People with hard floors and short rugs want the daily dust, crumbs and hair gone without pushing a cleaner themselves. They need a robot vacuum cleaner with a charging dock. It must work alone in furnished rooms, reach under beds and sofas, clean along walls, stay off stairs and return to its dock. The owner empties it, clears hair from it and changes its battery at home, without training. It lives indoors in dry, dusty air at 5 to 35 °C.

The maker is an appliance firm with its own moulding, pressing, machining and assembly. Its suppliers cover castings, sheet metal, extrusions, rubber, foam, springs, glass, motors, batteries and electronics.

| Need | Target or limit |
|---|---|
| Yearly volume | 500,000 |
| Gap in which it must turn round | 400 mm |
| Clear height under furniture | 85 mm |
| Sill that it must cross | 15 mm |
| Travel speed | at least 0.25 m/s |
| Dirt held | 0.6 litres, about 0.2 kg |
| Suction | 1,300 Pa |
| Power | 25 W |
| Running time at standard suction | 100 minutes |
| Recharge | within 8 hours |
| Push on furniture before it notices | at most 5 N |
| Mass, robot and dock | at most 3.2 kg |
| Dock with its plug in | at most 180 x 180 mm, 90 mm high |
| Supply, given | 19 V, 0.6 A adapter with 5.5 x 2.1 mm barrel plug |
| Safety | IEC 60335-2-2 |

# The design

**What the rooms ask for**

The robot will weigh about 2.6 kg, or 25.5 N, and 27.5 N with a full bin. Three cases size it: crossing a 15 mm sill, a knock against furniture, and docking with a full bin, when the nose is lightest.

**Shape and layout**

1. *Round body.* A square that turns in 400 mm can have sides of only 283 mm, so 80,000 mm² of plan. A circle may have 125,000 mm², and has no corners to catch on chair legs. The body is about 326 mm long. The wheels sit 10 mm behind centre, so the nose sweeps a 349 mm circle. The soft side brushes reach 407 mm and bend at a wall.

2. *No turret.* On a flat floor the highest point is 74 mm up, which leaves 11 mm. A rotating rangefinder would have to fit in that. The robot wanders instead, with seven infrared obstacle boards in front, two receivers looking back for the dock, and three stair sensors. The price is less orderly coverage.

3. *Bin behind, battery and fan in front, roller between.* The bin gets nearly the full height and holds about 0.6 litres. Dirt moves the centre of mass from 20 to 12 mm ahead of the axle. With the 0.19 kg pack at the rear instead, it would move back another 0.19 x 156 / 2.8 = 11 mm, and almost nothing would hold the nose down.

**Staying on the floor and over the sill**

4. *Sprung wheel arms.* The belly clears the floor by 11 mm, so on a 15 mm sill rigid wheels could hang 4 mm clear. Each 64 mm wheel therefore sits on an arm that drops 28°, or 26.5 mm. The spring pulls 8.4 N at 38.5 mm from the pivot, and the tyre is 54 mm from it: 8.4 x 38.5 / 54 = 6 N. With an empty bin a wheel carries about 11 N, and an estimated 7 N when the brushes bear part of the weight, so the arm should stay on its upper stop, which fixes the ride height; its own weight eats into the 1 N to spare, so this must be measured. The dropped arm also works a switch that reports a lifted robot.

5. *Wheel drive.* Three spur stages (10:46, 13:47, 13:47) give 60:1. At 5,300 rpm the motor gives 88 rpm and 0.29 m/s. Two 47° ramps lift the nose. It weighs 25.5 x 20 / 157 = 3.2 N there, and with friction of 0.3 needs a push of 6.6 N. Rated torque gives 2 x 0.11 / 0.032 = 6.9 N, and the peak covers the brushes' drag. With a full bin a wheel carries up to 12.4 N, and needs 12.4 x 0.0271 = 0.34 N m to climb the edge, against a peak of 0.6 N m. Grip on that edge is the open question: a square approach by friction alone needs a coefficient of 27.1 / (32 - 15) = 1.6, more than a TPE tyre gives. Before release its 1.8 mm deep tread must become deeper lugs that hook the edge and take a robot over the 15 mm sill. They must stay within the 64 mm, as the hood leaves only 1.2 mm above the tyre; their depth has to be found on real sills, and they may be louder on hard floors.

6. *Floating brush head.* Roller, drive and guard swing together by 11° about trunnions level with the middle of the dirt's throat. Four skids lift the roller 5 mm over sills and rugs. A fixed roller would have to lift the robot that much further. The pivot height limits the foam joint's movement to about 1 mm at the throat's edges.

**Lifting the dirt**

7. *Roller and side brushes.* The 38 mm roller alternates three bristle strips with three blades; the floor bends the bristles 1.5 mm and the blades 1 mm. Stages of 10:42 and 17:26 give 6.4:1 and 1,250 rpm, with 0.045 N m rated and 0.12 N m peak. The side brushes turn at 160 rpm through 31:1 and sweep 11 mm beyond the robot's side.

8. *Fan after the filters.* A fan ahead of the bin would take grit on its blades. Here air goes from roller to bin, through mesh, foam and pleats, and forward through a flat duct over the roller. A 50 mm impeller at 17,000 rpm has a tip speed of 44.5 m/s. The 1,300 Pa is 0.55 of density times tip speed squared, which is plausible for a shrouded wheel. Rubber mounts carry the blower.

**Feeling furniture**

9. *Floating bumper.* It lies on three glides and moves 4 mm back and about 2.4 mm sideways. Two sprung levers on 45° cams centre it, and each cuts a light barrier at about 1.2 N on its cam. A frontal knock needs 2 x 1.2 x 0.71 = 1.7 N plus friction. Switches that work only straight back would miss side knocks.

**Power and docking**

10. *Pack.* Four 18650 cells give 14.4 x 2.6 = 37.4 Wh, or 1.7 hours at 22 W. Charging at 0.5 A takes 5.2 hours before the taper, and its 8.4 W, plus 1.2 W for the electronics, leaves 1.8 W of the adapter's 11.4 W for losses.

11. *Dock contacts.* Each bronze leaf, 10 x 0.4 mm and about 36 mm long, bends 3 mm and presses 3 x 110,000 x 0.053 x 3 / 36³ = 1.1 N. The nose offers 27.5 x 12 / 122 = 2.7 N with a full bin, against 2.2 N for both; the brushes' share comes off the 2.7 N, so the leaves may have to be softer.

12. *Leads and stop.* All drives at their limits take 5.5 A, through a slow 8 A fuse and a 10 A rocker. The rocker is underneath, out of reach when the roller has caught hair or a child's finger, so the button on top must cut all drives too. This isn't in the model yet: its contact has to clear a flip-flop on the main board, which opens a transistor in their supply and keeps it open once the button is let go, even if the controller hangs. The controller must read the press as well, stop each drive itself, and close the supply again only after a new press, once the button is let go. Most leads plug in along the main board's edges. The charging pads have the only 3-way plug of its series, so it can't enter a side brush's 2-way socket. The roller motor's pair loops back near the head's pivot, where it bends least.

**Making 500,000 a year**

- Covers, cases and ducts: ABS, injection moulded, with 0.6° of draft on walls over 3 mm high. Key fits keep a 2.8 mm land without draft.
- Infrared windows, button and light pipe: moulded polycarbonate.
- Gears: moulded acetal, with a PA6 middle gear in each wheel drive. The five motor pinions are turned and hobbed brass.
- Roller core and blades: extruded, so one section serves the full length.
- Flat foam seals, flap and lip: die cut, so they stay flat shapes.
- Charging pads and dock contacts: stamped and nickel plated.
- Caster stem: cold headed.
- Bought: motors, pack, glass, bristles, pleated filter, sintered bushes, switches, pins and screws.

**Order of assembly**

1. Build the gearboxes, wheel modules, head, blower, bin and dock separately.
2. Fit caster, rocker, battery socket, stair windows, pads and bottom cover to the chassis.
3. Add stair boards, light barriers and levers, then side gearboxes, head, wheel modules and blower.
4. Fit the remaining boards, leads and button, and slide in the bin.
5. Close the top cover, which carries the duct, with six screws from below. Hang the bumper.
6. Add battery, door, roller, guard and side brushes.

The owner removes the bin by its release, the guard and roller by two hooks, the side brushes by pulling, and the battery behind two screws.

**Check against the brief**

| Target | Verdict |
|---|---|
| 500,000 a year | the processes suit it; mould cavities and cycle times have to be worked out |
| Turn in 400 mm | met by the body, 349 mm; the soft brush tips reach 407 mm and bend |
| 85 mm height | met, 74 mm |
| 15 mm sill | not met: friction alone doesn't climb it, the tail needs a skid, and the depth of the tyres' lugs has still to be found on real sills, above all for grip and slanting approaches |
| 0.25 m/s | met, 0.29 m/s at rated load |
| 0.6 litres, 0.2 kg | to be measured; about 0.6 litres by size |
| 1,300 Pa | to be tested |
| 25 W | to be tested; the motors are rated at 30 W in all, and trimming the fan costs suction, so the roller may have to turn slower |
| 100 minutes | to be tested; 102 by calculation, which leaves nothing for cold or ageing, so the pack needs cells of higher capacity |
| 8 hour recharge | to be tested; 5.2 hours plus taper, or 6 plus taper with 3,000 mAh cells |
| 5 N push | to be tested; about 2 N expected |
| 3.2 kg | met, 2.79 kg estimated |
| Dock size | met, 158 x 162 x 80 mm with plug |
| Given adapter | the plug fits; losses to be measured |
| IEC 60335-2-2, stairs, return to dock, care without training, dust, 5 to 35 °C | to be tested; the button's cut-off comes first |

Known weak spots:

- There is no rear roller, so with a full bin only 12 mm of balance keeps the nose down, and the dock contacts use most of its weight. On a 15 mm sill, whose edge is 27 mm ahead of the axle, it tips back, so the tail needs a skid.
- The wheel hubs' ABS flats are highly stressed at stall: a stronger plastic or longer flats must be worked out for 0.6 N m.
- Brush and roller gears run acetal on acetal; their first gears must become PA6.
- Several sensor plugs are alike. The right brush motor's leads are crossed so that both brushes sweep inward. The final test must catch mistakes in either.
- The 15 mm sill is missed until the tyres have lugs that hook its edge and the tail has a skid. The model doesn't have them yet: it still has the 1.8 mm deep tread.

design.py (build123d, millimetres) builds the pieces and their assembly, and ends with product, the parts list, where each made piece names the folder of its shop programs. Its other words: bodies: what moves as one, the first standing still; joins: how the copies of a body hold; joints: a tree, each at 0 in the pose drawn; stops: copies that meet at the end of a range; couples: gears, screws, belts and cables; followers: pushed along until they touch; rolls: how it runs on the floor; springs: their two ends; cables: drawn only; order: each copy with the way it comes from, and how far; show: about six seconds of the product at work; along: threaded on before the wire is fixed; limbs: a latch, tab or flap that bends as part of its piece; yearly: how many are made in a year; spec: the ratings, loads, sizes and flows of such a product; drives: what moves each axis; tools: tool points with their payload. Part 1 of 4:

FILE: design.py
"""Slim round robot vacuum on its charging dock. X points to the dock, Y to the robot's left, Z up from the floor."""
import math

from build123d import *


DRAFT = 0.6  # degrees, on every moulded wall over 3 mm high
LEAN = math.tan(math.radians(DRAFT))
LAND = 2.8  # length of a fit that is moulded without draft
LEFT, RIGHT = 1, -1
SIDES, NAMES = (LEFT, RIGHT), {LEFT: "left", RIGHT: "right"}
BIG_PILOT, BIG_CLEAR, BIG_BOSS = 2.3, 3.2, 6  # for 2.9 tapping screws
SMALL_PILOT, SMALL_CLEAR, SMALL_BOSS = 1.75, 2.4, 5  # for 2.2 tapping screws
TINY_PILOT, TINY_CLEAR, TINY_BOSS = 1.35, 1.9, 4.2  # for 1.7 tapping screws
BUSH_L, BUSH_SEAT = 6, 11.92  # sintered bushes 8 x 12, each pressed against a lip
SEAL_T, INLET_SEAL = 4, (6, 5)  # air seals of open-cell foam, 6 kPa when squeezed; thickness and width of the inlet's
TAPE_T, TAPE_GAP = 2, 1.45  # foam tape, free and squeezed
PEG, PEG_HOLE = 1.9, 2.1  # pegs that locate the boards


def polar(r, angle, about=(0, 0)):
    return about[0] + r * math.cos(math.radians(angle)), about[1] + r * math.sin(math.radians(angle))


def bearing(a, b):
    return math.degrees(math.atan2(b[1] - a[1], b[0] - a[0]))


def both(*points):
    """Each point on the left and on the right."""
    return [(x, s * y) for x, y in points for s in SIDES]


def local(place, x, y=0):
    """A point of a board that lies at place: its origin and the way that it looks."""
    at, way = place
    return polar(y, way + 90, polar(x, way, at))


# Body
BODY_R = 161.4  # at the foot of the side panels
TOP, ROOF = 72.5, 68.5  # top of the glass, underside of the top cover
SKIRT = 22  # lower edge of side panels and bumper
BELLY, FLOOR, DECK = 11, 13, 16  # bottom cover's underside, chassis floor's underside and top
SHOULDER, LEDGE = 22.3, 65.7  # foot and top of the chassis' front wall
FRONT_R = 152  # chassis' front wall
FRONT_BEVEL = [(142.4, FLOOR), (146, 16.6)]  # r and z of the bevel at that wall's foot
GLASS_D, GLASS_T = 291, 2
PANEL_X, PANEL_Y = -3.5, 117  # front and rear end of a side panel
SLOT_ANGLE, SLOT_X, SLOT_Z = 112, (-103, -12), (42, 50)  # dark slot in a side panel
VENTS_X = [(-92, -63), (-58, -26)]  # air vents in the floors of the lower grooves
GROOVES, GROOVE_H = (29.3, 32.3, 35.3, 38.3, 52, 55, 58, 61), 1.7
BUTTON_X, BEZEL, BEZEL_HOLE, BUTTON = 82, (34, 25), (30, 21), (27, 18)
TOWERS, TOWER_TOP = both((-91, 90), (50, 90), (119, 72)), 59  # screws of the top cover
COVER_R, COVER_X, COVER_SCREWS, COVER_SPIGOT = 140, 37, both((48, 106), (97, 19)), (44, 24)  # bottom cover, and the spigot that locates it
NOSE_RAMP_FOOT, NOSE_RAMP_TIP = (142.6, BELLY), (149.6, 18.5)  # r and z of the slope of the bottom cover's two ramps
NOSE_RAMP_TOP, NOSE_RAMP_Y, NOSE_RAMP_GAP = 19.2, 30, 0.1  # their top, their outer sides, and their room before the chassis
CUP_TOP = 15.4  # sunk screw seats of bottom cover and door

# Bumper: it floats on three glides, between two sprung levers that centre it
BUMPER_R, BUMPER_X, BUMPER_END, BUMPER_TRAVEL, BUMPER_SWAY = 161.5, 1.5, 3, 4, 2.5
WINDOW_Z, WINDOW_END, BAND_TOP = (37, 57.5), 23, 33
STRIP_SCREWS = [polar(157.3, s * a, (BUMPER_X, 0)) for a in (6, 35, 58) for s in SIDES]
GLIDE_R, GLIDE_Z, GLIDE_X, GLIDE_Y = 156, LEDGE + 2, (8, 18), 152.6  # pads on the top cover, and the ribs at the bumper's ends
HOOK = (20, 149.5)  # pegs that limit the bumper's travel
LEVER_AT, LEVER_Z, LEVER_NOSE, LEVER_FLAG, LEVER_STOP = (132, 49), 26, (152.5, 30), (132.5, 24), (135, 30)
NOSE_R, CAM_ANGLE = 2.5, 45  # a lever's nose, and the slant of the bumper's cam on which it bears
LEVER_SPRING = (119.4, 129.4, 36)  # from x, to x, at y
BARRIER_AT = (129.6, 24)  # light barrier under a lever's flag

# Wheel modules: (x, z) seen from the side; widths are distances from the centre plane
TRACK, WHEEL_D, TYRE_W, RIM_D, TREAD_BLOCKS = 220, 64, 16, 56, 20
AXLE, PIVOT, HEEL, DROP = (-10, WHEEL_D / 2), (-64, 22), (-54, 26), 28
SHIFT, BACKLASH = 0.3, 0.06  # profile shift of pinions, thinning of each tooth
SMALL_BORE, ROLLER_BORE = 1.95, 2.25  # pinions on the motors' knurled 2 and 2.3 mm shafts
WHEEL_1, WHEEL_2 = (10, 46, 0.5), (13, 47, 0.6)  # pinion teeth, wheel teeth, module; the second stage is used twice


def centres(stage):
    return (stage[0] + stage[1]) * stage[2] / 2


SECOND_AT = polar(centres(WHEEL_2), 160, AXLE)
FIRST_AT = polar(centres(WHEEL_2), 200, SECOND_AT)
MOTOR_AT = polar(centres(WHEEL_1), 145, FIRST_AT)
MOTOR_HOLES = [polar(8.5, 145 + a, MOTOR_AT) for a in (90, -90)]
CASE_W = (119, 120.8, 132.4, 134)  # outside and inside of the gear case's floor, inside and outside of its lid
CASE_SCREWS = [(8, 32), (-41, 50.5), (-29, 19.8), (-56.5, 23)]
TAIL, TAIL_R = polar(17.4, 165, PIVOT), (3, 1.8)  # the arm's tail: its tip, and its radii at root and tip
HORN, HORN_ROOT, ANCHOR, SPRING_W = (-58, 60.5), (-55, 49), (18, 60.5), 127
GEAR_PIN_END = 134  # outer end of both gear pins
HOOD_X, HOOD_Y, HOOD_TOP, HOOD_T, EAR_Z = (-72.3, 27), (98, 139), 67.5, 2.3, 24
HOOD_EARS = [(-77.3, 100), (32, 102), (-22, 144)]
SWITCH_X, SWITCH_Y, SWITCH_Z = HOOD_X[0] - 2.4, 127, 41.8  # wheel-drop switch: its seat on the hood, and the middle of its fixing holes
SWITCH_HINGE, SWITCH_T, SWITCH_SWING = (-5.4, 5.3), 5.8, 22.6  # its lever's hinge, from that middle; its thickness; the free lever's slant
SWITCH_HOLES = [(SWITCH_Y + k * 3.25, SWITCH_Z) for k in SIDES]

# Caster
CASTER_X, TRAIL, CASTER_D, RAMP_Z = 114, 5, 19, 1.4
CASTER_Z = RAMP_Z + CASTER_D / 2
WELL_D, WELL_TOP, SOCKET_TOP, CLIP_Z, STEM_Z = 35.4, 31, 39, 39.2, 22.5

# Side brushes
BRUSH_AT, BRUSH_WAY, BRUSH_STAGE = (75, 102), -46, (10, 56, 0.5)  # output shaft, direction of the motor, both stages
BRUSH_Z = (20, 21.6, 29.4, 31)  # floor and lid of the gear case
BRUSH_PITCH, BRUSH_EARS = centres(BRUSH_STAGE), (-21, 54)
TUFT_ROOT, TUFT_DIP, TUFT_LENGTH = (9, 8.9), 7.4, 62  # the tips sweep 11 beyond the robot's side

# Brush head: housing, roller, drive and guard swing up together about the middle of the throat
HEAD_AT, HEAD_LIFT, TRUNNION_D, CRADLE_Y = (-26, 32), 11, 5, 83.4
CAP_SCREWS, CRADLE_TOP = both((HEAD_AT[0] - 6.6, CRADLE_Y)), HEAD_AT[1] + 3.6
ROLLER_AT, ROLLER_D, ROLLER_HALF, CORE_D = (0, 17.5), 38, 72, 22  # the floor bends the bristles by 1.5 and the blades by 1
ROLLER_1, ROLLER_2 = (10, 42, 0.8), (17, 26, 0.8)
ROLLER_WAY, FELT_SEAT = 42, 0.4
IDLER_AT = polar(centres(ROLLER_2), ROLLER_WAY, ROLLER_AT)
ROLLER_MOTOR_AT = polar(centres(ROLLER_1), ROLLER_WAY, IDLER_AT)
ROLLER_MOTOR_HOLES = [polar(8, ROLLER_WAY + a, ROLLER_MOTOR_AT) for a in (90, -90)]
DRIVE_W = (78, 79.8, 90.8, 92.4)
DRIVE_EARS, DRIVE_BOSS = [(-13, 34), (37, 22)], (12.5, 54.6)
HOUSING_X, HOUSING_Y, HOUSING_TOP, BUFFER_Y = (-26.05, 22.2), (-78, 80), 40, 70
THROAT_Y, THROAT_Z, LAND_X = 50, (27, 37), -27.2  # LAND_X: the face that carries the seal
GUARD_Z, SKID_FOOT, SKID_TIP, SKID_ANGLE, SKID_Y = 4.5, 16.3, 36, 24, (-70, -40, 40, 70)
FRONT_HOOKS, HOOK_Z, REAR_BARBS = (24.8, 55), DECK + 2, (40, 19)  # x and y of the guard's hooks, their catch; y and z of its barbs
LIP_X, LIP_Z = -20.9, (-0.2, 10.5)

# Fan and duct
FAN_AT, IMPELLER_D, BLADES, FAN_INLET = (61, 46), 50, 9, 22
VOLUTE_Z = (35.7, 37.2, 48.7, 50.3)
FAN_EARS = [polar(r, a, FAN_AT) for r, a in ((38, 90), (41, -25), (45, 231))]
MOUNT_FLANGE, MOUNT_TOP = 1.8, VOLUTE_Z[1] + 1.3  # the rubber mounts' flanges; top of the spigots on which their screws seat
DUCT_X, DUCT_Z, DUCT_Y, DUCT_EARS = -28.5, (53, 54.6, 66, 67.5), (0, 54), [(2, 2), (2, 62.5)]
OUTLET_Z = (56.7, 63.9)

# Bin
BIN_X, BIN_Y, WING_X, WING_Y = -31.25, 76, -104, 116  # front face, side, front and side of the wings
BIN_Z, BIN_STEP = (16.2, 18, 65.5, 67.3), 52
BIN_SCREWS, BIN_PILOT = both((-114, 96), (-143, 36)), 1.9
LID_HINGE, LID_END, LID_OPEN, LID_PIN_SEAT = (BIN_X + 2.6, 44.8), -87.4, 180, 1.98
LATCH_X, LATCH_Z, LATCH_Y, LATCH_END = -96.2, 54.5, (7, 10.6), 45  # the latch's back, its barbs' height and span, its lower end
KNUCKLE_D, KNUCKLE_Y = 4.8, (65.4, 68.6, 69, 75.5)  # the lid's knuckle, then the bin's
FILTER, FILTER_X, FILTER_Z, CLASP_Y = (46, 108, 10), BIN_X - 26.45, 46, 60
FLAP, FLAP_Z, FLAP_OPEN = (104, 15, 0.5), 33, 60  # the inlet's flap, the height of its middle, and its swing
RELEASE_Y, RELEASE_Z = 21, (48.5, 67.2)
RELEASE_AT, RELEASE_SWING, CATCH_X, CATCH_TOP, CATCH_ANGLE = (-113.5, 63.6), 5, -143.4, 69.9, 30
RELEASE_SPRING, BEARER_Y = (-133, 52), 13.1  # x and z of the spring's seat; the walls that bear the release's axle

# Electrics
PACK, PACK_AT, PACK_Z = (37, 70, 37), (66, -30), FLOOR + TAPE_GAP
NICHE, NICHE_TOP, CONNECTOR_AT = (37.2, 48, -21, -2), 34, (41.2, -14)  # beside the pack, for its plug
DOOR_SCREWS = [(PACK_AT[0], PACK_AT[1] + s * 46) for s in SIDES]
PAD, PAD_AT, PAD_T, PAD_Z, PAD_FLANGE = (15, 20), (112, 41.5), 0.5, 10.4, 2.5
BLADE_X, BLADE_W, BLADE_TOP = PAD_AT[0] - PAD[0] / 2 - PAD_FLANGE - 2.5 * PAD_T - 1, 2.8, 24  # each pad's blade takes a 2.8 x 0.5 push-on receptacle
BOARD_X, BOARD_Y, BOARD_Z, BOARD_T = (35, 41, 80, 114), (-35, 16, 64), 55.5, 1.6  # the steps of the main board's outline
BOARD_HOLES, BOARD_PEGS, BUTTON_PINS = [(39.5, -31), (92, 12), *both((102, 51))], [(58, -2), (58, -52.5)], both((BUTTON_X, 7.6))
SENSOR_T, SENSOR_PEG = 1.2, 6.5
EYE_BOARD, EYE_Z, EYE_R, EYE_SOCKET, EYE_APART = (-3.5, 18.5, 10), 48, 126.3, (6, 0), 6.8
EYES = {"front": ((EYE_R, 0), 0)} | {f"{NAMES[s]} {name}": ((x, s * y), s * way) for s in SIDES  # the screw's place, and the way that the board looks
                                     for name, (x, y), way in (("inner", polar(EYE_R, 24), 24), ("middle", BRUSH_AT, BRUSH_WAY + 90), ("outer", polar(EYE_R, 72), 72))}
RECEIVER_BOARD, RECEIVER_Z, RECEIVER_SOCKET = (-3.5, 13, 9), 39.5, (5, -5.5)
RECEIVERS = {NAMES[s]: (polar(139, s * 127.5), s * 127.5) for s in SIDES}  # they look back through the side slots
CLIFF_BOARD, CLIFF_Z, CLIFF_WINDOW = (-4.4, 4.4, 15.5), 21.5, (7.4, 26, 1.4)
CLIFF_APART, CLIFF_SCREW, CLIFF_PEG, CLIFF_SOCKET = 3.2, (0, -11.5), (0, 7.7), (0, 12.3)
CLIFFS = {name: (polar(138.5, way), way) for name, way in (("front", 0), ("left", 72), ("right", -72))}
ROCKER_AT, ROCKER_Z = (-72.5, -87.5), 17
SOCKETS = {  # one for each lead, on the main board's edges: JST family, place, and the way that the mouth faces
    **{name: (family, BOARD_X[3], y, 0) for name, family, y in (("pads", "PH", -11), ("front eye", "SH", 0), ("front drop", "SH", CLIFF_SOCKET[1]), ("fan", "PH", 36))},
    **{f"{NAMES[s]} {name}": ("SH", BOARD_X[3], s * y, 0) for s in SIDES for name, y in (("barrier", BARRIER_AT[1]), ("inner eye", 52))},
    **{f"{NAMES[s]} {name}": (family, x, s * BOARD_Y[2], s * 90) for s in SIDES
       for name, family, x in (("drop", "SH", 84.4), ("outer eye", "SH", 92.8), ("brush", "PH", 100.8), ("middle eye", "SH", 108.8))},
    **{f"{NAMES[s]} receiver": ("upright SH", 86, s * 53, 0) for s in SIDES},
    **{name: (family, x, -BOARD_Y[2], -90) for name, family, x in (("right wheel", "PH", 52), ("rocker", "VH", 68))},
    **{name: (family, BOARD_X[0], y, 180) for name, family, y in (("roller", "XH", -22), ("battery", "VH", -10.8), ("left wheel", "PH", 5))}}

# Dock
DOCK_FRONT, DOCK_HALF, DOCK_X, DOCK_R, DOCK_TOP = 64, 79, 190.5, 25, 80  # DOCK_X, DOCK_R: the tower's centre and end radius
DOCK_Z, COLLAR_Z = (7.6, 11.6), 15.5  # top of the plate at its front and under the tower
RAMP_END, RAMP_R, RAMP_MOUTH, RAMP_LINES = 137, 20, 32, (80, 89, 98, 107, 116)
DOCK_WINDOW, DOCK_WINDOW_Z = (104, 30), 55
LAMP_AT, JACK_AT = (187, 54), (-50, 30)
DOCK_BOARD_Z, DOCK_POSTS, DOCK_PEGS, DOCK_SOCKETS = 53, both((198, 30)), both((191, 30)), [(180, -30), (184, 24)]
BEACON_X, BEACON_Y, BAFFLE_X = 196, 5.5, 171  # the diodes' tips, and the baffle's mouth
BAFFLE_SCREWS, BAFFLE_PEGS = both((199, 16)), both((199, 11))
DOCK_SEAT = (2.5, 3.6)  # under the floor's screw heads, and top of their cups
DOCK_SCREWS, DOCK_FEET = both((100, 64), (190, 66)), both((78, 50), (204, 48))
CONTACT_T, CONTACT_W, CONTACT_Z, CONTACT_SCREW = 0.4, 10, 4.3, 150
CONTACT_ROOT, CONTACT_TILT, CONTACT_FLANK, CONTACT_CROWN = 3, 2, 40, 8  # flat beyond the screw, slope of the leaf and of the flanks, radius of the hump

# Tapping screws for plastics, and the motors' machine screws, which go in with thread lock: thread, length, head diameter, head height
SCREW_SIZES = {"Screw 2.9x9.5": (2.9, 9.5, 5.5, 2.4), "Screw 2.2x6.5": (2.2, 6.5, 4.2, 1.8), "Screw 1.7x10": (1.7, 10, 3.2, 1.4), "Screw 1.7x4.5": (1.7, 4.5, 3.2, 1.4),
               "Screw M3x5": (3, 5, 5.6, 2.4), "Screw M2.5x4": (2.5, 4, 5, 2.1), "Screw M2x4": (2, 4, 4, 1.6)}


# ---------------------------------------------------------------- sketches and features
def disc(d, *at):
    with BuildSketch() as s:
        with Locations(*(at or [(0, 0)])):
            Circle(d / 2)
    return s.sketch


def rect(x0, x1, y0, y1, r=0):
    with BuildSketch() as s:
        with Locations(((x0 + x1) / 2, (y0 + y1) / 2)):
            RectangleRounded(abs(x1 - x0), abs(y1 - y0), r) if r else Rectangle(abs(x1 - x0), abs(y1 - y0))
    return s.sketch


def block(length, width, *at, r=0):
    return Sketch() + [rect(x - length / 2, x + length / 2, y - width / 2, y + width / 2, r) for x, y in at or [(0, 0)]]


def poly(*points):
    """A closed outline; a third number rounds that corner."""
    turn = sum(a[0] * b[1] - a[1] * b[0] for a, b in zip(points, points[1:] + points[:1]))
    with BuildSketch() as s:
        Polygon(*[p[:2] for p in points[::1 if turn > 0 else -1]], align=None)
        for p in points:
            if len(p) > 2:
                fillet(s.vertices().sort_by_distance((*p[:2], 0))[0], p[2])
    return s.sketch


def hull(*circles):
    """The outline that a band takes round circles (centre, radius)."""
    outermost = [max(circles, key=lambda c: c[0][0] * math.cos(t) + c[0][1] * math.sin(t) + c[1]) for t in (k * math.pi / 720 for k in range(1440))]
    ring = [c for c, before in zip(outermost, outermost[-1:] + outermost) if c is not before]
    pairs = list(zip(ring, ring[1:] + ring[:1]))
    normals = [bearing(a[0], b[0]) - math.degrees(math.acos((a[1] - b[1]) / math.dist(a[0], b[0]))) for a, b in pairs]
    with BuildSketch() as s:
        with BuildLine():
            for (a, b), now, then in zip(pairs, normals, normals[1:] + normals[:1]):
                Line(polar(a[1], now, a[0]), polar(b[1], now, b[0]))
                ThreePointArc(*(polar(b[1], now + f * ((then - now) % 360), b[0]) for f in (0, 0.5, 1)))
        make_face()
    return s.sketch


def oval(length, width, at=(0, 0), angle=0):
    return hull(*((polar(s * (length - width) / 2, angle, at), width / 2) for s in SIDES))


def spun(sketch, angle):
    return sketch.rotate(Axis.Z, angle)


def laid(sketch, *places):
    """The sketch at each place: an origin and a way."""
    return Sketch() + [spun(sketch, way).translate(at) for at, way in places]


def teeth(stage, which):
    """Involute outline of a stage's pinion (0) or wheel (1), 20 degrees, with a tooth on +X."""
    count, module, shift = stage[which], stage[2], (SHIFT, -SHIFT)[which]
    pressure, pitch = math.radians(20), count * module / 2
    base, root, tip = pitch * math.cos(pressure), pitch - (1.25 - shift) * module, pitch + (1 + shift) * module
    involute = lambda a: math.tan(a) - a
    thick = module * (math.pi / 2 + 2 * shift * math.tan(pressure)) - BACKLASH
    half = lambda r: math.degrees(thick / (2 * pitch) + involute(pressure) - involute(math.acos(min(base / r, 1))))
    foot = base if base > root + 0.05 else root
    flank = (foot, (foot + tip) / 2, tip)
    edges = []
    for at in (360 * k / count for k in range(count)):
        for way in SIDES:
            edges.append(Edge.make_three_point_arc(*(polar(r, at + way * half(r)) for r in flank)))
            if foot > root:
                edges.append(Edge.make_line(polar(root, at + way * half(foot)), polar(foot, at + way * half(foot))))
        edges.append(Edge.make_line(polar(tip, at - half(tip)), polar(tip, at + half(tip))))
        edges.append(Edge.make_line(polar(root, at + half(foot)), polar(root, at + 360 / count - half(foot))))
    return Face(Wire.combine(edges)[0])


def prism(sketch, start, end, draft=DRAFT, on=Plane.XY):
    """The sketch, true to size at start, drawn out to end and narrowing by the draft."""
    base, solids = on.offset(start), []
    for face in sketch.faces():
        solid = Solid.extrude(base * face, on.z_dir * (end - start))
        if draft and (abs(end - start) > 3.001 or draft != DRAFT):
            walls = [f for f in solid.faces() if abs(f.normal_at().dot(on.z_dir)) < 0.01]
            solid = solid.draft(walls, base, draft if end > start else -draft)
        solids.append(solid)
    return Part(Compound(solids).wrapped)


def pad(sketch, start, end, draft=DRAFT, on=Plane.XY):
    add(prism(sketch, start, end, draft, on))


def pocket(sketch, start, end, draft=DRAFT, on=Plane.XY):
    add(prism(sketch, start, end, draft, on), mode=Mode.SUBTRACT)


def holes(d, at, start, end, on=Plane.XY):
    pocket(disc(d, *at), start, end, 0, on)


def pilots(d, at, mouth, end, on=Plane.XY):
    """Deep holes for tapping screws, on tapered pins."""
    pocket(disc(d + 0.1, *at), mouth, end, 1, on)


def seat(sketch, end, mouth):
    """A bore that is true to size over the land at its end, and opens by a degree toward its mouth."""
    edge = end + math.copysign(LAND, mouth - end)
    pocket(sketch, end, edge, 0)
    pocket(sketch, edge, mouth, -1)


def bush_seat(at, floor):
    """Goes down from a gear case's floor to a lip; the output gear's shoulder keeps the bush on it."""
    seat(disc(BUSH_SEAT, at), floor - BUSH_L, floor)
    holes(9.4, [at], floor - BUSH_L, floor - BUSH_L - 2)


def turned(*profile, at=(0, 0)):
    """The profile (radius, z) revolved about an upright axis; the seam lies at the rear."""
    solid = Solid.revolve(Plane.XZ * poly(*profile).face(), 360, Axis.Z).rotate(Axis.Z, 180)
    return solid.translate((*at, 0))


def slab(x0, x1, y0=-200, y1=200, z0=-10, z1=100):
    return prism(rect(x0, x1, y0, y1), z0, z1, 0)


def posts(at, top, pilot=BIG_PILOT, d=6.6):
    """Screw posts on the chassis floor; tall ones are cored from below."""
    pad(disc(d + 2 * LEAN * (top - DECK), *at), DECK - 0.5, top)
    tall = top - DECK > 14
    pocket(disc(pilot + 0.1, *at), top, top - 9.5 if tall else max(top - 10, DECK - 0.5))
    if tall:
        pocket(disc(4, *at), FLOOR, top - 11)


def pegs(at, z, high=SENSOR_T + 0.8):
    """Pegs with a lead-in, on which a board is dropped."""
    pad(disc(PEG, *at), z, z + high - 0.5)
    pad(disc(PEG, *at), z + high - 0.5, z + high, 30)


def web(profile, y0, y1, start, end):
    """A rib or hook from its side view, between y0 and y1 at the height start, and narrowing toward end."""
    return prism(profile, -y0, -y1, 0, Plane.XZ) & prism(rect(-200, 200, y0, y1), start, end)


def strip(start, legs, thick):
    """Side view of a bent strip from start along +X: lengths and (angle, inside radius) in turn."""
    point, way = start, 0
    edge = lambda p, heading, s: polar(s * thick / 2, heading + 90, p)
    with BuildSketch() as s:
        with BuildLine():
            Line(edge(point, way, 1), edge(point, way, -1))
            for leg in legs:
                if isinstance(leg, tuple):
                    side, r = math.copysign(1, leg[0]), leg[1] + thick / 2
                    centre = polar(r, way + side * 90, point)
                    arc = [(polar(r, way + f * leg[0] - side * 90, centre), way + f * leg[0]) for f in (0, 0.5, 1)]
                    for k in SIDES:
                        ThreePointArc(*(edge(p, heading, k) for p, heading in arc))
                    point, way = arc[-1]
                else:
                    for k in SIDES:
                        Line(edge(point, way, k), edge(polar(leg, way, point), way, k))
                    point = polar(leg, way, point)
            Line(edge(point, way, 1), edge(point, way, -1))
        make_face()
    return s.sketch


def mirrored(piece, about):
    with BuildPart() as p:
        add(piece)
        mirror(about=about, mode=Mode.REPLACE)
    return p.part


def swung(point, angle=DROP, about=PIVOT):
    """Where a point of a side view lies when it has turned nose down, as a suspension arm does when its wheel drops."""
    return polar(math.dist(about, point), bearing(about, point) - angle, about)


def brush_point(along, s=LEFT):
    x, y = polar(along, BRUSH_WAY, BRUSH_AT)
    return x, s * y


# ---------------------------------------------------------------- chassis and covers
def pack_bay(grow=0):
    return block(PACK[0] + 2.4 + 2 * grow, PACK[1] + 2.4 + 2 * grow, PACK_AT, r=2 + grow)


def drive_outline(r):
    """Round the roller's gears, r beyond their tips."""
    return hull((ROLLER_AT, 11.2 + r), (IDLER_AT, 17.4 + r), (ROLLER_MOTOR_AT, 10.6 + r))


def bin_bay():
    """The bin's wings stop on its shoulders."""
    half = [(BIN_X + 5, BIN_Y + 0.5), (WING_X - 0.45, BIN_Y + 0.5), (WING_X - 0.45, PANEL_Y + 0.5), (-200, PANEL_Y + 0.5)]
    return prism(poly(*half, *[(x, -y) for x, y in half[::-1]]), DECK, TOP, -DRAFT)


def niche(grow=0):
    """The pack's plug and the slack of its leads lie here, and are reached through the door."""
    x0, x1, y0, y1 = NICHE
    return rect(x0 - grow, x1, y0 - grow, y1 + grow, 0.6 + grow)


def head_opening():
    """The brush head hangs through the floor here, with its gear case on the right and its bearing on the left."""
    return (rect(-30.8, 27, -CRADLE_Y + 1.9, CRADLE_Y - 1.9) + rect(-15, 31, -96, -77) + rect(-10, 13, 70, 92)
            + block(4, 12, *both((27, FRONT_HOOKS[1]))) + block(13, 4.4, *[(SKID_TIP - 4.5, y) for y in SKID_Y]))


def rocker_cup(grow=0):
    return block(21.6 + 2 * grow, 15.6 + 2 * grow, ROCKER_AT, r=1 + grow)


def peg_of(place):
    """A sensor board's peg stands beside its screw, on the side toward the nose."""
    return local(place, 0, -math.copysign(SENSOR_PEG, place[1]))


def sensor_posts(places, foot, top):
    """A rib beside each screw post carries the peg that aims the board."""
    pad(Sketch() + [hull((place[0], 1.6), (peg_of(place), 1.6)) for place in places], foot, top)
    pegs([peg_of(place) for place in places], top)


def make_chassis():
    """The tub that carries every module."""
    cups = COVER_SCREWS + DOOR_SCREWS
    pack_top = PACK_Z + PACK[2]
    eyes = [place for name, place in EYES.items() if name.endswith(("inner", "outer"))]
    cliffs = CLIFFS.values()
    with BuildPart() as p:
        front = turned((0, FLOOR), *FRONT_BEVEL, (146.1, SHOULDER), (FRONT_R, SHOULDER), (FRONT_R - 0.45, LEDGE), (0, LEDGE))
        rear = turned((0, FLOOR), (154.9, FLOOR), (158.5, 16.6), (158.6, SHOULDER), (158.55, 24.3), (0, 24.3))
        add(front & slab(PANEL_X - 2, 200))
        add(rear & slab(-200, PANEL_X))
        add(turned((0, DECK), (142.2, DECK), (144, 17.8), (144.1, 24.3), (FRONT_R - 3, 24.3), (FRONT_R - 2.55, 67), (0, 67)) & slab(PANEL_X - 3, 200), mode=Mode.SUBTRACT)
        add(turned((0, DECK), (154.7, DECK), (156.5, 17.8), (156.6, 25), (0, 25)) & slab(-200, PANEL_X - 2), mode=Mode.SUBTRACT)
        # bin bay; the bin slides on the lands between the floor's hollows
        for s in SIDES:
            wall = [(BIN_X, BIN_Y - 1), (WING_X - 2, BIN_Y - 1), (WING_X - 2, 115.6), (WING_X + 2.5, 120), (WING_X + 2.5, BIN_Y + 3.5), (BIN_X, BIN_Y + 3.5)]
            pad(poly(*[(x, s * y) for x, y in wall]), DECK, HOOD_TOP)
        add(bin_bay(), mode=Mode.SUBTRACT)
        pocket(block(110, 31, *both((-105, 19), (-105, 54)), r=3) & disc(302), DECK, DECK - 1)
        # battery box and caster well, open below
        pad(pack_bay(1.8), DECK, pack_top + 1.8)
        pad(niche(1.8), DECK, NICHE_TOP + 1.8)
        for at, way, length in ((BOARD_HOLES[0], 0, 11), (BOARD_HOLES[1], 220, 11), (BOARD_HOLES[3], 180, 17)):  # webs tie the board's posts to the box
            pad(laid(rect(1.5, length, -1.7, 1.7), (at, way)), DECK - 0.3, pack_top - 1)
        pocket(pack_bay(), FLOOR, pack_top)
        pocket(block(20, 3, *[(PACK_AT[0] + 6, PACK_AT[1] + k * 8) for k in range(-3, 4)]), pack_top, pack_top + 2)
        pad(disc(3.6, *BOARD_PEGS), pack_top + 1.8, BOARD_Z)
        pegs(BOARD_PEGS, BOARD_Z, BOARD_T + 0.8)
        pocket(niche(), FLOOR, NICHE_TOP)
        pocket(block(5.7, 10.1, CONNECTOR_AT), NICHE_TOP, NICHE_TOP + 1.8)
        pad(disc(WELL_D + 4, (CASTER_X, 0)), DECK, WELL_TOP)
        pocket(disc(WELL_D, (CASTER_X, 0)), FLOOR, WELL_TOP - 2)
        pad(disc(7.8, (CASTER_X, 0)), WELL_TOP, SOCKET_TOP)
        pad(disc(7.8, (CASTER_X, 0)), WELL_TOP - 2, WELL_TOP - 3)
        holes(4.15, [(CASTER_X, 0)], WELL_TOP - 4, SOCKET_TOP)
        # the wall round the fan's motor, and the cup that keeps the rocker off the floor
        pad(disc(41, FAN_AT) - disc(36, FAN_AT) - block(20, 14, polar(20, 0, FAN_AT)), DECK - 0.3, VOLUTE_Z[0] - 4)
        pad(rocker_cup(1.8), DECK, ROCKER_Z + 2)
        # towers for the top cover's screws, and seats for the bottom cover's
        pad(disc(9.8, *TOWERS), DECK, TOWER_TOP)
        pocket(disc(6.8, *TOWERS), FLOOR, TOWER_TOP - 2)
        holes(BIG_CLEAR, TOWERS, TOWER_TOP - 3, TOWER_TOP)
        pad(disc(11.4, *cups), DECK, CUP_TOP + 2)
        pad(disc(SMALL_BOSS, *cups), CUP_TOP, CUP_TOP + 6.5)
        holes(8.2, cups, FLOOR, CUP_TOP)
        holes(SMALL_PILOT, cups, CUP_TOP, CUP_TOP + 6.5)
        pad(disc(6, COVER_SPIGOT), FLOOR, BELLY, 5)
        # cradles for the brush head's trunnions
        x, z = HEAD_AT
        pad(block(11, 3, *both((x + 0.2, CRADLE_Y))) + block(3, 4, *both((CAP_SCREWS[0][0] - 0.5, BIN_Y + 4.5))), DECK, CRADLE_TOP)
        posts(CAP_SCREWS, CRADLE_TOP, d=BIG_BOSS)
        fork = disc(TRUNNION_D + 0.2, HEAD_AT) + poly((x - 2.6, z), (x + 2.6, z), (x + 2.75, CRADLE_TOP), (x - 2.75, CRADLE_TOP))
        for s in SIDES:
            pocket(fork, s * (CRADLE_Y - 2), s * (CRADLE_Y + 2), 0, Plane.XZ)
        # posts for the modules and boards
        posts(BOARD_HOLES, BOARD_Z)
        posts(FAN_EARS, VOLUTE_Z[0] - MOUNT_FLANGE, d=8.6)
        pad(disc(5, *FAN_EARS) - disc(BIG_PILOT + 0.1, *FAN_EARS), VOLUTE_Z[0] - MOUNT_FLANGE, MOUNT_TOP, 0)
        posts(both(*HOOD_EARS), EAR_Z, d=BIG_BOSS)
        posts([brush_point(x, s) for x in BRUSH_EARS for s in SIDES], BRUSH_Z[2] - 1.6, d=BIG_BOSS)
        sensor_posts([EYES["front"]], WELL_TOP, EYE_Z)
        pad(disc(SMALL_BOSS + 0.4, (EYE_R, 0)), WELL_TOP, EYE_Z)
        holes(SMALL_PILOT, [(EYE_R, 0)], EYE_Z - 6.4, EYE_Z)
        for places, top in ((eyes, EYE_Z), (RECEIVERS.values(), RECEIVER_Z)):
            sensor_posts(places, DECK - 0.3, top)
            posts([at for at, _ in places], top, SMALL_PILOT, 5.8)
        # stair sensors: a tube for each diode, and a wall between them that goes on through the window
        pad(laid(oval(14, 7.6, angle=90) + oval(9, 3.4, (0, CLIFF_PEG[1] - 2.8), 90), *cliffs), DECK - 0.3, CLIFF_Z)
        pad(laid(block(4.4, 1.8), *cliffs), FLOOR, BELLY)
        pocket(laid(disc(4.5, *both((0, CLIFF_APART))), *cliffs), CLIFF_Z, FLOOR, 1)
        posts([local(place, *CLIFF_SCREW) for place in cliffs], CLIFF_Z, SMALL_PILOT, 5.4)
        pegs([local(place, *CLIFF_PEG) for place in cliffs], CLIFF_Z)
        # bumper levers: pivots, rests, spring seats, pockets in which the levers trap the light barriers
        pad(disc(7, *both(LEVER_AT)), DECK, LEVER_Z)
        pad(disc(4.8, *both(LEVER_AT)), LEVER_Z, LEVER_Z + 3.2, 0)
        pocket(disc(BIG_PILOT + 0.1, *both(LEVER_AT)), LEVER_Z + 3.2, DECK + 3)
        pad(block(3.4, 2.4, *both((LEVER_STOP[0] + 1.7, LEVER_STOP[1]))), DECK, LEVER_Z + 3)
        x, _, y = LEVER_SPRING
        pad(block(5, 8.6, *both((x + 0.5, y))) - block(4, 5.2, *both((x + 2, y))), DECK, LEVER_Z + 5)
        pad(block(3.5, 1.6, *both((x + 1.25, y))), DECK, LEVER_Z - 1.1)
        pad(block(11.2, 16, *both(BARRIER_AT), r=1) - block(6.55, 13.15, *both(BARRIER_AT)), DECK, DECK + 3)
        # the front wall: notches for the sensors, with fins between emitter; notches for the levers; slots for the bumper's pegs
        pocket(laid(rect(20, 30, -EYE_BOARD[2], EYE_BOARD[2]), *EYES.values()), 70, EYE_Z - 3)
        pad(laid(block(9, 1.9, *both((EYE_BOARD[1] + 5, EYE_APART / 2 + 0.2))), *EYES.values()), SHOULDER, EYE_Z + 9)
        pocket(Sketch() + [spun(rect(147, 156, -13, 13), s * 13.3) for s in SIDES], 70, 24.3)
        pad(block(16, 5.4, *both((HOOK[0] - BUMPER_TRAVEL / 2, HOOK[1] + 1.8))), SHOULDER, SHOULDER + 3.7)
        for s in SIDES:
            slot = rect(HOOK[0] - 1.5 - BUMPER_TRAVEL - 0.45, HOOK[0] + 1.5 + 0.45, s * (HOOK[1] - 2.2 - BUMPER_SWAY), s * 160)
            pocket(slot, SHOULDER + 0.45 / LEAN + 3.7, SHOULDER - 1e-3)
        # openings in the floor
        for s in SIDES:
            pocket(poly((-63, s * 118), (-44, s * 118), (-44, s * 100.2), (24.5, s * 100.2), (24.5, s * 122), (12, s * 136.6), (-63, s * 136.6)), FLOOR, DECK)
        pocket(head_opening(), FLOOR, DECK)
        holes(15.8, both(BRUSH_AT), FLOOR, DECK)
        pocket(block(2.6, 5, *both((BLADE_X, PAD_AT[1]))), FLOOR, DECK)
        pocket(rocker_cup(), FLOOR, ROCKER_Z)
        pocket(block(19.2, 13, ROCKER_AT), ROCKER_Z, ROCKER_Z + 2)
    return p.part


def door_outline(grow=0):
    return block(48 + 2 * grow, 80 + 2 * grow, PACK_AT, r=4 + grow) + oval(104 + 2 * grow, 12 + 2 * grow, PACK_AT, 90)


def screw_cups(at):
    pad(disc(7.9, *at), FLOOR, CUP_TOP)
    holes(4.8, at, BELLY, CUP_TOP - 1.6)
    holes(SMALL_CLEAR, at, BELLY, CUP_TOP)


def nose_ramps():
    """One on each side of the front drop window. The chassis' bevel backs them, and they lift the nose onto a sill that passes under the bumper."""
    foot, knee = [(r + NOSE_RAMP_GAP, z) for r, z in FRONT_BEVEL]
    ring = turned((COVER_R - 2, BELLY), NOSE_RAMP_FOOT, NOSE_RAMP_TIP, (NOSE_RAMP_TIP[0], NOSE_RAMP_TOP), (knee[0] + 0.05, NOSE_RAMP_TOP), knee, foot, (COVER_R - 2, FLOOR))
    plan = Sketch() + [rect(CASTER_X, BODY_R, s * (CLIFF_WINDOW[1] / 2 + 0.3), s * NOSE_RAMP_Y) for s in SIDES]
    return ring & (prism(plan, FLOOR, BELLY) + prism(plan, FLOOR, SKIRT))


def make_bottom_cover():
    """Closes the front underside and holds the charging pads"""
    x, y = BRUSH_AT
    with BuildPart() as p:
        add(turned((0, BELLY), (COVER_R - 1.4, BELLY), (COVER_R, FLOOR - 0.7), (COVER_R, FLOOR), (0, FLOOR)) & slab(COVER_X, 200))
        # a frame round each pad, a stepped hollow beside it, and a dish and a seam round each brush
        pocket(block(PAD[0] + 7, PAD[1] + 7, *both(PAD_AT), r=3.5), BELLY, BELLY + 0.4)
        pocket(block(6, 9, *both((113, 63)), r=1.5) + block(6, 8, *both((109, 70)), r=1.5), BELLY, BELLY + 0.6)
        pocket(disc(42, *both((x, y - 5))), BELLY, BELLY + 0.7, 70)
        pocket(block(60.8, 80.8, *both((x - 3, y + 8)), r=10.4) - block(59.2, 79.2, *both((x - 3, y + 8)), r=9.6), BELLY, BELLY + 0.4)
        pocket(door_outline(0.25), BELLY, FLOOR)
        holes(WELL_D, [(CASTER_X, 0)], BELLY, FLOOR)
        pocket(disc(WELL_D + 3.6, (CASTER_X, 0)), BELLY, BELLY + 1.1, 60)  # the well's bevelled rim
        holes(6.3, [COVER_SPIGOT], BELLY, FLOOR)
        holes(7, TOWERS[2:], BELLY, FLOOR)  # the top cover's screws are reached through these
        pocket(Sketch() + [hull((at, 13), ((1.2 * at[0], 1.2 * at[1]), 13)) for at in both(BRUSH_AT)], BELLY, FLOOR)
        pocket(laid(rect(-CLIFF_WINDOW[0] / 2 - 0.3, 12, -CLIFF_WINDOW[1] / 2 - 0.3, CLIFF_WINDOW[1] / 2 + 0.3, 2.5), *CLIFFS.values()), BELLY, FLOOR)
        pocket(block(PAD[0] + 0.3, PAD[1] + 0.3, *both(PAD_AT)), BELLY, FLOOR)
        pocket(block(2 * (PAD_AT[0] - BLADE_X) + 1, PAD[1] + 0.3, *both(PAD_AT)), FLOOR - PAD_T, FLOOR)
        add(nose_ramps())
        screw_cups(COVER_SCREWS)
    return p.part


def make_drop_window():
    """Shuts a stair sensor's tubes at the belly, where it can be wiped"""
    with BuildPart() as p:
        pad(block(*CLIFF_WINDOW[:2], r=2.5), 0, CLIFF_WINDOW[2])
        pocket(block(4.6, 2), 0, CLIFF_WINDOW[2])
    return p.part


def make_battery_door():
    with BuildPart() as p:
        pad(door_outline(), BELLY, FLOOR)
        pocket(block(32, 66, (PACK_AT[0] - 4, PACK_AT[1]), r=2), BELLY, BELLY + 0.3)  # takes the rating label
        pocket(block(6, 1.4, *[(PACK_AT[0] + 18, PACK_AT[1] + 3 * k) for k in range(-2, 3)], r=0.6), BELLY, BELLY + 0.6)  # grip
        screw_cups(DOOR_SCREWS)
    return p.part


def make_battery_pad():
    """Presses the pack against the roof of its box"""
    with BuildPart() as p:
        pad(block(16, 40, r=2), 0, TAPE_T)
    return p.part


def band(inner, outer, z0, z1):
    return turned((inner, z0), (outer, z0), (outer, z1), (inner, z1))


def panel_openings(s):
    """The slot and the air vents of a side panel."""
    return [slab(*SLOT_X, s * 110, s * 170, *SLOT_Z), *(slab(*x, s * 110, s * 170, z, z + GROOVE_H) for z in GROOVES[:4] for x in VENTS_X)]


def panel_r(z):
    return BODY_R - LEAN * (z - SKIRT)


def make_top_cover():
    recess, bed = GLASS_D / 2 + 1, TOP - GLASS_T
    with BuildPart() as p:
        add(turned((0, ROOF), (146.2, ROOF), (146.4, LEDGE), (FRONT_R, LEDGE), (FRONT_R, GLIDE_Z), (148.35, GLIDE_Z), (148.3, TOP), (recess, TOP), (recess, bed), (0, bed)) & slab(PANEL_X, 200))
        add(turned((0, ROOF), (147.8, ROOF), (148.6, 70.3), (panel_r(67.6) - 2, 67.9), (panel_r(67.6) - 2, 67.6), (panel_r(67.6), 67.6), (panel_r(68.8), 68.8), (160.1, 69.7), (148.3, TOP), (recess, TOP), (recess, bed), (0, bed)) & slab(-200, PANEL_X))
        # side panels, each turned in at the bumper gap
        wall = turned((panel_r(SKIRT) - 2, SKIRT), (panel_r(SKIRT), SKIRT), (panel_r(67.6), 67.6), (panel_r(67.6) - 2, 67.6))
        end = turned((FRONT_R + 0.5, 24.6), (160, 24.6), (160, 69), (147, 71), (147, LEDGE + 0.1), (FRONT_R, LEDGE + 0.1))
        for s in SIDES:
            add(wall & prism(rect(-200, PANEL_X, s * PANEL_Y, s * 200), 67.6, SKIRT - 1))
            add(end & prism(rect(PANEL_X - 2.4, PANEL_X, s * PANEL_Y, s * 200), 72, SKIRT))
            grooves = [band(panel_r(z) - 0.7, 165, z, z + GROOVE_H) & slab(*SLOT_X, 0, s * 170) for z in GROOVES]
            add(grooves + panel_openings(s), mode=Mode.SUBTRACT)
        pocket(oval(*BEZEL_HOLE, (BUTTON_X, 0)), ROOF, bed)
        # pads on which the bumper glides, at its nose and at its ends
        pad((disc(2 * GLIDE_R) - disc(2 * FRONT_R - 2)) & (rect(100, 200, -6, 6) + rect(*GLIDE_X, -200, 200)), LEDGE, GLIDE_Z)
        # bosses for the chassis and the duct, and the ring that centres the duct over the fan
        for at, foot in ((TOWERS, TOWER_TOP), (DUCT_EARS, DUCT_Z[1])):
            pad(disc(BIG_BOSS + 0.3, *at), ROOF, foot)
            holes(BIG_PILOT, at, foot, foot + 9.9)
        pad(disc(FAN_INLET + 7.8, FAN_AT) - disc(FAN_INLET + 5.3, FAN_AT), ROOF, ROOF - 0.8)
        # two ribs lead the bin's catch from the rim to its pocket
        for y in (-4, 4):
            pad(poly((-160, 67.6), (-158.6, 67.6), (-147, ROOF), (-147, 70.8), (-160, 68.6)), y - 0.6, y + 0.6, 0, Plane.XZ)
        pocket(rect(CATCH_X + 0.3, CATCH_X + 6.6, -9, 9), ROOF, bed)
    return p.part


def make_glass():
    with BuildPart() as p:
        pad(disc(GLASS_D), 0, GLASS_T)
        chamfer(p.edges().group_by(Axis.Z)[-1], 0.4)
        pocket(oval(BEZEL_HOLE[0] + 2, BEZEL_HOLE[1] + 2, (BUTTON_X, 0)), 0, GLASS_T)
    return p.part


def make_bezel():
    with BuildPart() as p:
        pad(oval(*BEZEL), 0, 1)
        chamfer(p.edges().group_by(Axis.Z)[-1], 0.5)
        pad(oval(*BEZEL_HOLE), 0, ROOF - TOP, 1)
        pocket(oval(BUTTON[0] + 0.5, BUTTON[1] + 0.5), 1, ROOF - TOP, 1)
    return p.part


def make_button():
    board, flange = BOARD_Z + BOARD_T - TOP, ROOF - TOP - 0.4
    with BuildPart() as p:
        pad(oval(*BUTTON), flange, 0.4)
        chamfer(p.edges().group_by(Axis.Z)[-1], 0.4)
        pad(oval(BUTTON[0] + 4, BUTTON[1] + 4), flange, flange - 1.3)
        pocket(oval(BUTTON[0] - 3, BUTTON[1] - 3), flange - 1.3, -1.2)
        pad(block(5, 1.3) + block(1.6, 2 * BUTTON_PINS[0][1]), -1.2, board + 5)
        pad(disc(3.3, *both((0, BUTTON_PINS[0][1]))) & oval(BUTTON[0] - 1, BUTTON[1] - 1), -1.2, flange - 1.3)
        pad(disc(3.2, *both((0, BUTTON_PINS[0][1]))), flange - 1.3, board + 0.5)  # these land on the board and spare the switch
        pad(disc(PEG - 0.2, *both((0, BUTTON_PINS[0][1]))), board + 0.5, board - 2.2)  # their pins guide it in the board
    return p.part


def make_side_window():
    """Passes infrared light to the rear sensors; the slot's middle lies on +X."""
    low, high, half = SLOT_Z[0] - 1.6, SLOT_Z[1] + 1.8, 48.6
    with BuildPart() as p:
        add(turned((157.8, low), (panel_r(low) - 2, low), (panel_r(high) - 2, high), (157.8, high)) & slab(100, 170, -half - 3.2, half + 3.2))
        add(band(158.5, 160.8, SLOT_Z[0] + 0.1, SLOT_Z[1] - 0.1) & slab(100, 170, -half, half))
    return p.part


# ---------------------------------------------------------------- bumper
def bumper_ring(*profile):
    return turned(*profile, at=(BUMPER_X, 0))


def bumper_lip():
    """What the bumper's top lip leaves free for the glass's rim, when the bumper is pushed back or aside."""
    return prism(disc(302.4, (1.8, 0)), 60, 90, 0)

def make_bumper():
    r, inner = BUMPER_R, BUMPER_R - 2
    low, high = WINDOW_Z
    with BuildPart() as p:
        add(bumper_ring((inner, SKIRT + 0.1), (r, SKIRT), (r, 68.8), (r - 0.8, 69.7), (148.5, TOP), (148.5, 70.5), (inner, 67.9),
                        (inner, high + 2), (inner - 1.3, high + 1.2), (inner - 1.3, low - 1.2), (inner, low - 2)) & slab(BUMPER_END, 200))
        shell = bumper_ring((100, 0), (r - 1, 0), (r - 1, 68.6), (149, 71.4), (100, 71.4))
        # glides under the lip, which carry the bumper on the top cover's pads
        for y, x0, x1 in ((0, 150, GLIDE_R), (GLIDE_Y, BUMPER_END, GLIDE_X[1]), (-GLIDE_Y, BUMPER_END, GLIDE_X[1])):
            add(prism(rect(y - 0.7, y + 0.7, GLIDE_Z + 0.05 - 35 * LEAN, 75), x1 + 35, x0, on=Plane.YZ) & shell)
        # a cam for each lever turns a push from ahead or from that side onto the lever's nose
        touch = polar(NOSE_R, CAM_ANGLE, LEVER_NOSE)
        root, tip = polar(7, CAM_ANGLE - 90, touch), polar(3.2, CAM_ANGLE + 90, touch)
        for s in SIDES:
            cam = poly(*[(x, s * y) for x, y in (root, tip, (tip[0], tip[1] + 1), (root[0], tip[1] + 1.2))])
            add(prism(cam, LEVER_Z, LEVER_Z + 3, 0) & prism(rect(0, s * 50, LEVER_Z + 0.4, LEVER_Z + 2.6), 161, 150, on=Plane.YZ) & shell)
        add(bumper_lip(), mode=Mode.SUBTRACT)
        add(bumper_ring((inner, low + 0.1), (r + 1, low - 0.2), (r + 1, high + 0.2), (inner, high - 0.1)) & slab(WINDOW_END, 200), mode=Mode.SUBTRACT)
        add(bumper_ring((inner - 2, low + 2.8), (r, low + 2.2), (r, high - 1.7), (inner - 2, high - 2.3)) & slab(WINDOW_END + 8, 200), mode=Mode.SUBTRACT)
        for x, y in STRIP_SCREWS:
            lug = prism(poly((x - 2.5, y - 2.3, 2), (x + 14, y - 2.5), (x + 14, y + 2.5), (x - 2.5, y + 2.3, 2)), SKIRT, SKIRT + 6, 0)
            add(lug & shell)
        holes(SMALL_PILOT, STRIP_SCREWS, SKIRT - 1, SKIRT + 5.2)
    return p.part


def make_bumper_window():
    low, high = WINDOW_Z
    with BuildPart() as p:
        add(bumper_ring((BUMPER_R - 2, low + 0.15), (BUMPER_R - 0.1, low + 0.05), (BUMPER_R - 0.1, high - 0.05), (BUMPER_R - 2, high - 0.15)) & slab(WINDOW_END + 0.2, 200))
    return p.part


def make_bumper_strip():
    """The dark band under the window; its flange hooks under the chassis, and takes a knock from any side."""
    r = BUMPER_R
    with BuildPart() as p:
        add(bumper_ring((140, SKIRT - 2), (r - 0.4, SKIRT - 2), (r + 1.6, SKIRT), (r + 1.48, BAND_TOP - 0.6), (r + 0.9, BAND_TOP), (r + 0.17, BAND_TOP), (r + 0.05, SKIRT), (140, SKIRT)) & slab(WINDOW_END, 200))
        pad(block(12, 14, *both((HOOK[0], HOOK[1]))), SKIRT - 2, SKIRT)
        pocket(disc(297.6, (1.3, 0)), SKIRT - 2, SKIRT)
        pad(disc(3, *both(HOOK)), SKIRT, SKIRT + 3)
        holes(SMALL_CLEAR, STRIP_SCREWS, SKIRT - 2, SKIRT)
    return p.part


def make_left_lever():
    """Its nose follows the bumper's cam; after 1.2 there, at 1.2 N, its flag cuts a light barrier"""
    at = lambda x, y: (x - LEVER_AT[0], y - LEVER_AT[1])
    face, y = at(*LEVER_SPRING[1:])
    nose = at(*LEVER_NOSE)
    with BuildPart() as p:
        pad(hull(((0, 0), 4.3), (polar(-NOSE_R, CAM_ANGLE, nose), 2.2)) + disc(2 * NOSE_R, nose) + hull(((0, 0), 3), (at(*LEVER_FLAG), 2.2)) + rect(face, face + 3, y - 3, y + 3), 0, 3)
        pad(block(4, 1.5, at(*LEVER_FLAG)), 0, -4.5)
        pad(disc(3.6, (y, 1.5)) & rect(y - 2, y + 2, 0, 3), face, face - 2, on=Plane.YZ)  # centres the spring
        holes(5, [(0, 0)], 0, 3)
    return p.part


def make_right_lever():
    return mirrored(make_left_lever(), Plane.XZ)


def coil(outer, wire, length):
    with BuildPart() as p:
        pad(disc(outer) - disc(outer - 2 * wire), 0, length, 0)
    return p.part


def make_lever_spring():
    return coil(5, 0.4, LEVER_SPRING[1] - LEVER_SPRING[0])


def make_light_barrier():
    with BuildPart() as p:
        pad(block(13, 6.4), 0, 9.6, 0)
        pocket(block(5, 7), 3, 10, 0)
    return p.part


# ---------------------------------------------------------------- wheel modules
def case_outline(r):
    """Round the wheel's gears, r beyond their tips."""
    return hull((AXLE, 14.6 + r), (SECOND_AT, 14.6 + r), (MOTOR_AT, 11.4 + r), (FIRST_AT, 12 + r), (HEEL, 5 + r))


def arm_outline():
    return case_outline(2.3) + hull((PIVOT, 4), (HEEL, 6)) + hull((HORN, 3), (HORN_ROOT, 5)) + disc(6.4, CASE_SCREWS[0], CASE_SCREWS[1])


def make_right_wheel_case():
    """Gear case and suspension arm in one; Z is the distance from the robot's centre plane."""
    outside, floor, rim, _ = CASE_W
    inner_end = HOOD_Y[0] + HOOD_T + 0.3
    with BuildPart() as p:
        pad(case_outline(2.3), rim, outside)
        pad(disc(SMALL_BOSS + 0.5, *CASE_SCREWS), rim, outside, 1)
        pad(hull((PIVOT, 3.4), (HEEL, 6)), rim, outside, 1)
        pad(hull((HORN, 3), (HORN_ROOT, 5)), outside, outside + 3)
        add(prism(case_outline(0.7), rim, floor) - prism(disc(SMALL_BOSS, *CASE_SCREWS), rim, outside, -1), mode=Mode.SUBTRACT)
        pad(disc(7.6, PIVOT), rim, inner_end, 1)
        pad(hull(*zip((PIVOT, TAIL), TAIL_R)), rim, outside)
        pad(disc(3.1, HORN), outside + 3, rim + 1.6, 1)
        pad(disc(15.6, AXLE), outside, floor - BUSH_L - 1.6, 1)
        pad(disc(5, FIRST_AT), floor, floor + 1.6)
        pad(disc(5, SECOND_AT), outside, outside - 2.4)
        pilots(SMALL_PILOT, CASE_SCREWS, rim, floor)
        bush_seat(AXLE, floor)
        holes(2.04, [FIRST_AT], GEAR_PIN_END - 14, rim)  # blind, as in the lid: the pins are shut in
        holes(2.04, [SECOND_AT], GEAR_PIN_END - 16, rim)
        holes(6.5, [MOTOR_AT], outside, floor)
        holes(3.2, MOTOR_HOLES, outside, floor)
        seat(disc(3.15, PIVOT), inner_end, rim)
    return p.part


def make_left_wheel_case():
    return mirrored(make_right_wheel_case(), Plane.XZ)


def make_right_wheel_lid():
    _, _, rim, top = CASE_W
    with BuildPart() as p:
        pad(arm_outline(), rim, top)
        pad(disc(5, FIRST_AT, SECOND_AT), top, top + 1.6)
        pad(disc(7, PIVOT), top, HOOD_Y[1] - HOOD_T - 0.4)
        pad(disc(9.4, AXLE), top, top + 2)
        holes(6.15, [AXLE], rim, top + 0.7)
        holes(2.04, [FIRST_AT, SECOND_AT], rim, GEAR_PIN_END + 0.3)
        holes(SMALL_CLEAR, CASE_SCREWS, rim, top)
        holes(3.15, [PIVOT], rim, HOOD_Y[1])
        holes(2.9, [HORN], rim, top)
    return p.part


def make_left_wheel_lid():
    return mirrored(make_right_wheel_lid(), Plane.XZ)


def gear_wheel(stage, z0, z1, hub, web=1.6):
    """A toothed rim on a web, dished from the z0 side."""
    pad(teeth(stage, 1), z0, z1, 0)
    pocket(disc((stage[1] - 3.1) * stage[2] - 3) - disc(hub), z0, z1 - math.copysign(web, z1 - z0))


def make_wheel_first_gear():
    with BuildPart() as p:
        gear_wheel(WHEEL_1, 2, 6.1, 5)
        pad(disc(5), 2, 1.6)
        pad(teeth(WHEEL_2, 0), 6.1, 11.2, 0)
        holes(2.1, [(0, 0)], 0, 12)
    return p.part


def make_wheel_second_gear():
    with BuildPart() as p:
        gear_wheel(WHEEL_2, 10.8, 6.8, 5.4)
        pad(disc(5.4), 10.8, 11.2)
        pad(teeth(WHEEL_2, 0), 6.8, 0, 0)
        holes(2.1, [(0, 0)], 0, 12)
    return p.part


def make_wheel_output_gear():
    """Its shaft runs greased, at 88 rpm, in the bush and the lid, and drives the hub by two flats."""
    with BuildPart() as p:
        gear_wheel(WHEEL_2, 6.2, 0.3, 7.9, 2)
        pad(disc(7.9), 0.3, -8.4, 0)
        pad(disc(9.4), 0.3, 0)
        pad(disc(7.9) & block(6, 8), -8.4, -15, 0)
        pad(disc(5.95), 6.2, 13.2, 0)
        holes(BIG_PILOT, [(0, 0)], -15, -5)
        pocket(disc(3.4), 13.2, -5)
    return p.part


def make_wheel_hub():
    half, r = TYRE_W / 2, RIM_D / 2
    with BuildPart() as p:
        add(turned((0, -6), (5.7, -6), (5.8, -1), (r - 1.9, -1), (r - 1.8, -half), (r - 0.3, -half), (r, 0), (r - 0.3, half), (r - 1.8, half), (r - 1.9, 1), (5.8, 1), (5.75, 2.4), (0, 2.4)))
        pad(Sketch() + [spun(rect(5, r - 1.2, -0.7, 0.7), 60 * k) for k in range(6)], -1, -5.5)
        holes(11, [polar(17.5, 30 + 60 * k) for k in range(6)], -1, 1)
        seat(disc(8) & block(6.1, 9), -4, 2.4)
        holes(BIG_CLEAR, [(0, 0)], -6, -4)
    return p.part


def make_tyre():
    """Two staggered rows of blocks, moulded over the hub."""
    half, r = TYRE_W / 2, WHEEL_D / 2
    with BuildPart() as p:
        add(turned((RIM_D / 2 - 0.3, -half), (r - 0.9, -half), (r - 0.1, 0.9 - half), (r, 0), (r - 0.1, half - 0.9), (r - 0.9, half), (RIM_D / 2 - 0.3, half), (RIM_D / 2, 0)))
        for s in SIDES:
            gaps = Sketch() + [spun(poly((r - 1.8, -1.2), (r + 1, -2), (r + 1, 2), (r - 1.8, 1.2)), (k + 0.5 + s / 4) * 360 / TREAD_BLOCKS) for k in range(TREAD_BLOCKS)]
            pocket(gaps, s * half, 0)
    return p.part


def hood_outline(less=0):
    (x0, x1), (y0, y1) = HOOD_X, HOOD_Y
    return poly((x0 + less, y0 + less, 3.6 - less), (x1 - less, y0 + less, 3.6 - less), (x1 - less, y1 - less, 11 - less), (x0 + less, y1 - less, 6 - less))


def switch_seat():
    return poly((SWITCH_Y - 6.4, 30), (SWITCH_Y + 5.2, 30), (SWITCH_Y + 5, SWITCH_Z + 3), (SWITCH_Y - 6.2, SWITCH_Z + 3))


def motor_window():
    """The motor swings in this window of the hood's inner wall, over the lug that bears the pivot pin."""
    lug, rear = (PIVOT[0] + 3.3, PIVOT[1] + 4.5), HOOD_X[0] + 3.7
    return poly((lug[0], DECK - 1), (-34.5, DECK - 1), (-34.5, 54), (rear, 54), (rear, lug[1]), lug)


def tail_notch():
    """The arm's tail stops flat on its sloping top, next to the switch."""
    tip = swung(TAIL)
    normal = bearing(PIVOT, tip) - math.degrees(math.acos((TAIL_R[0] - TAIL_R[1]) / math.dist(PIVOT, tip)))
    near, far = polar(TAIL_R[0], normal, PIVOT), polar(TAIL_R[1], normal, tip)
    under_tail = prism(poly(near, far, (far[0], DECK), (near[0], DECK)), -HOOD_Y[0], -HOOD_Y[1], 0, Plane.XZ)
    return prism(rect(SWITCH_X - 1.2, HOOD_X[0] + 4, CASE_W[0] - 1, CASE_W[2] + 1.2), DECK, 40) & under_tail


def spring_slot(grow=0):
    return rect(HORN[0] - 7 - grow, ANCHOR[0] + 5.5 + grow, SPRING_W - 3.8 - grow, SPRING_W + 3.8 + grow, 1 + grow)
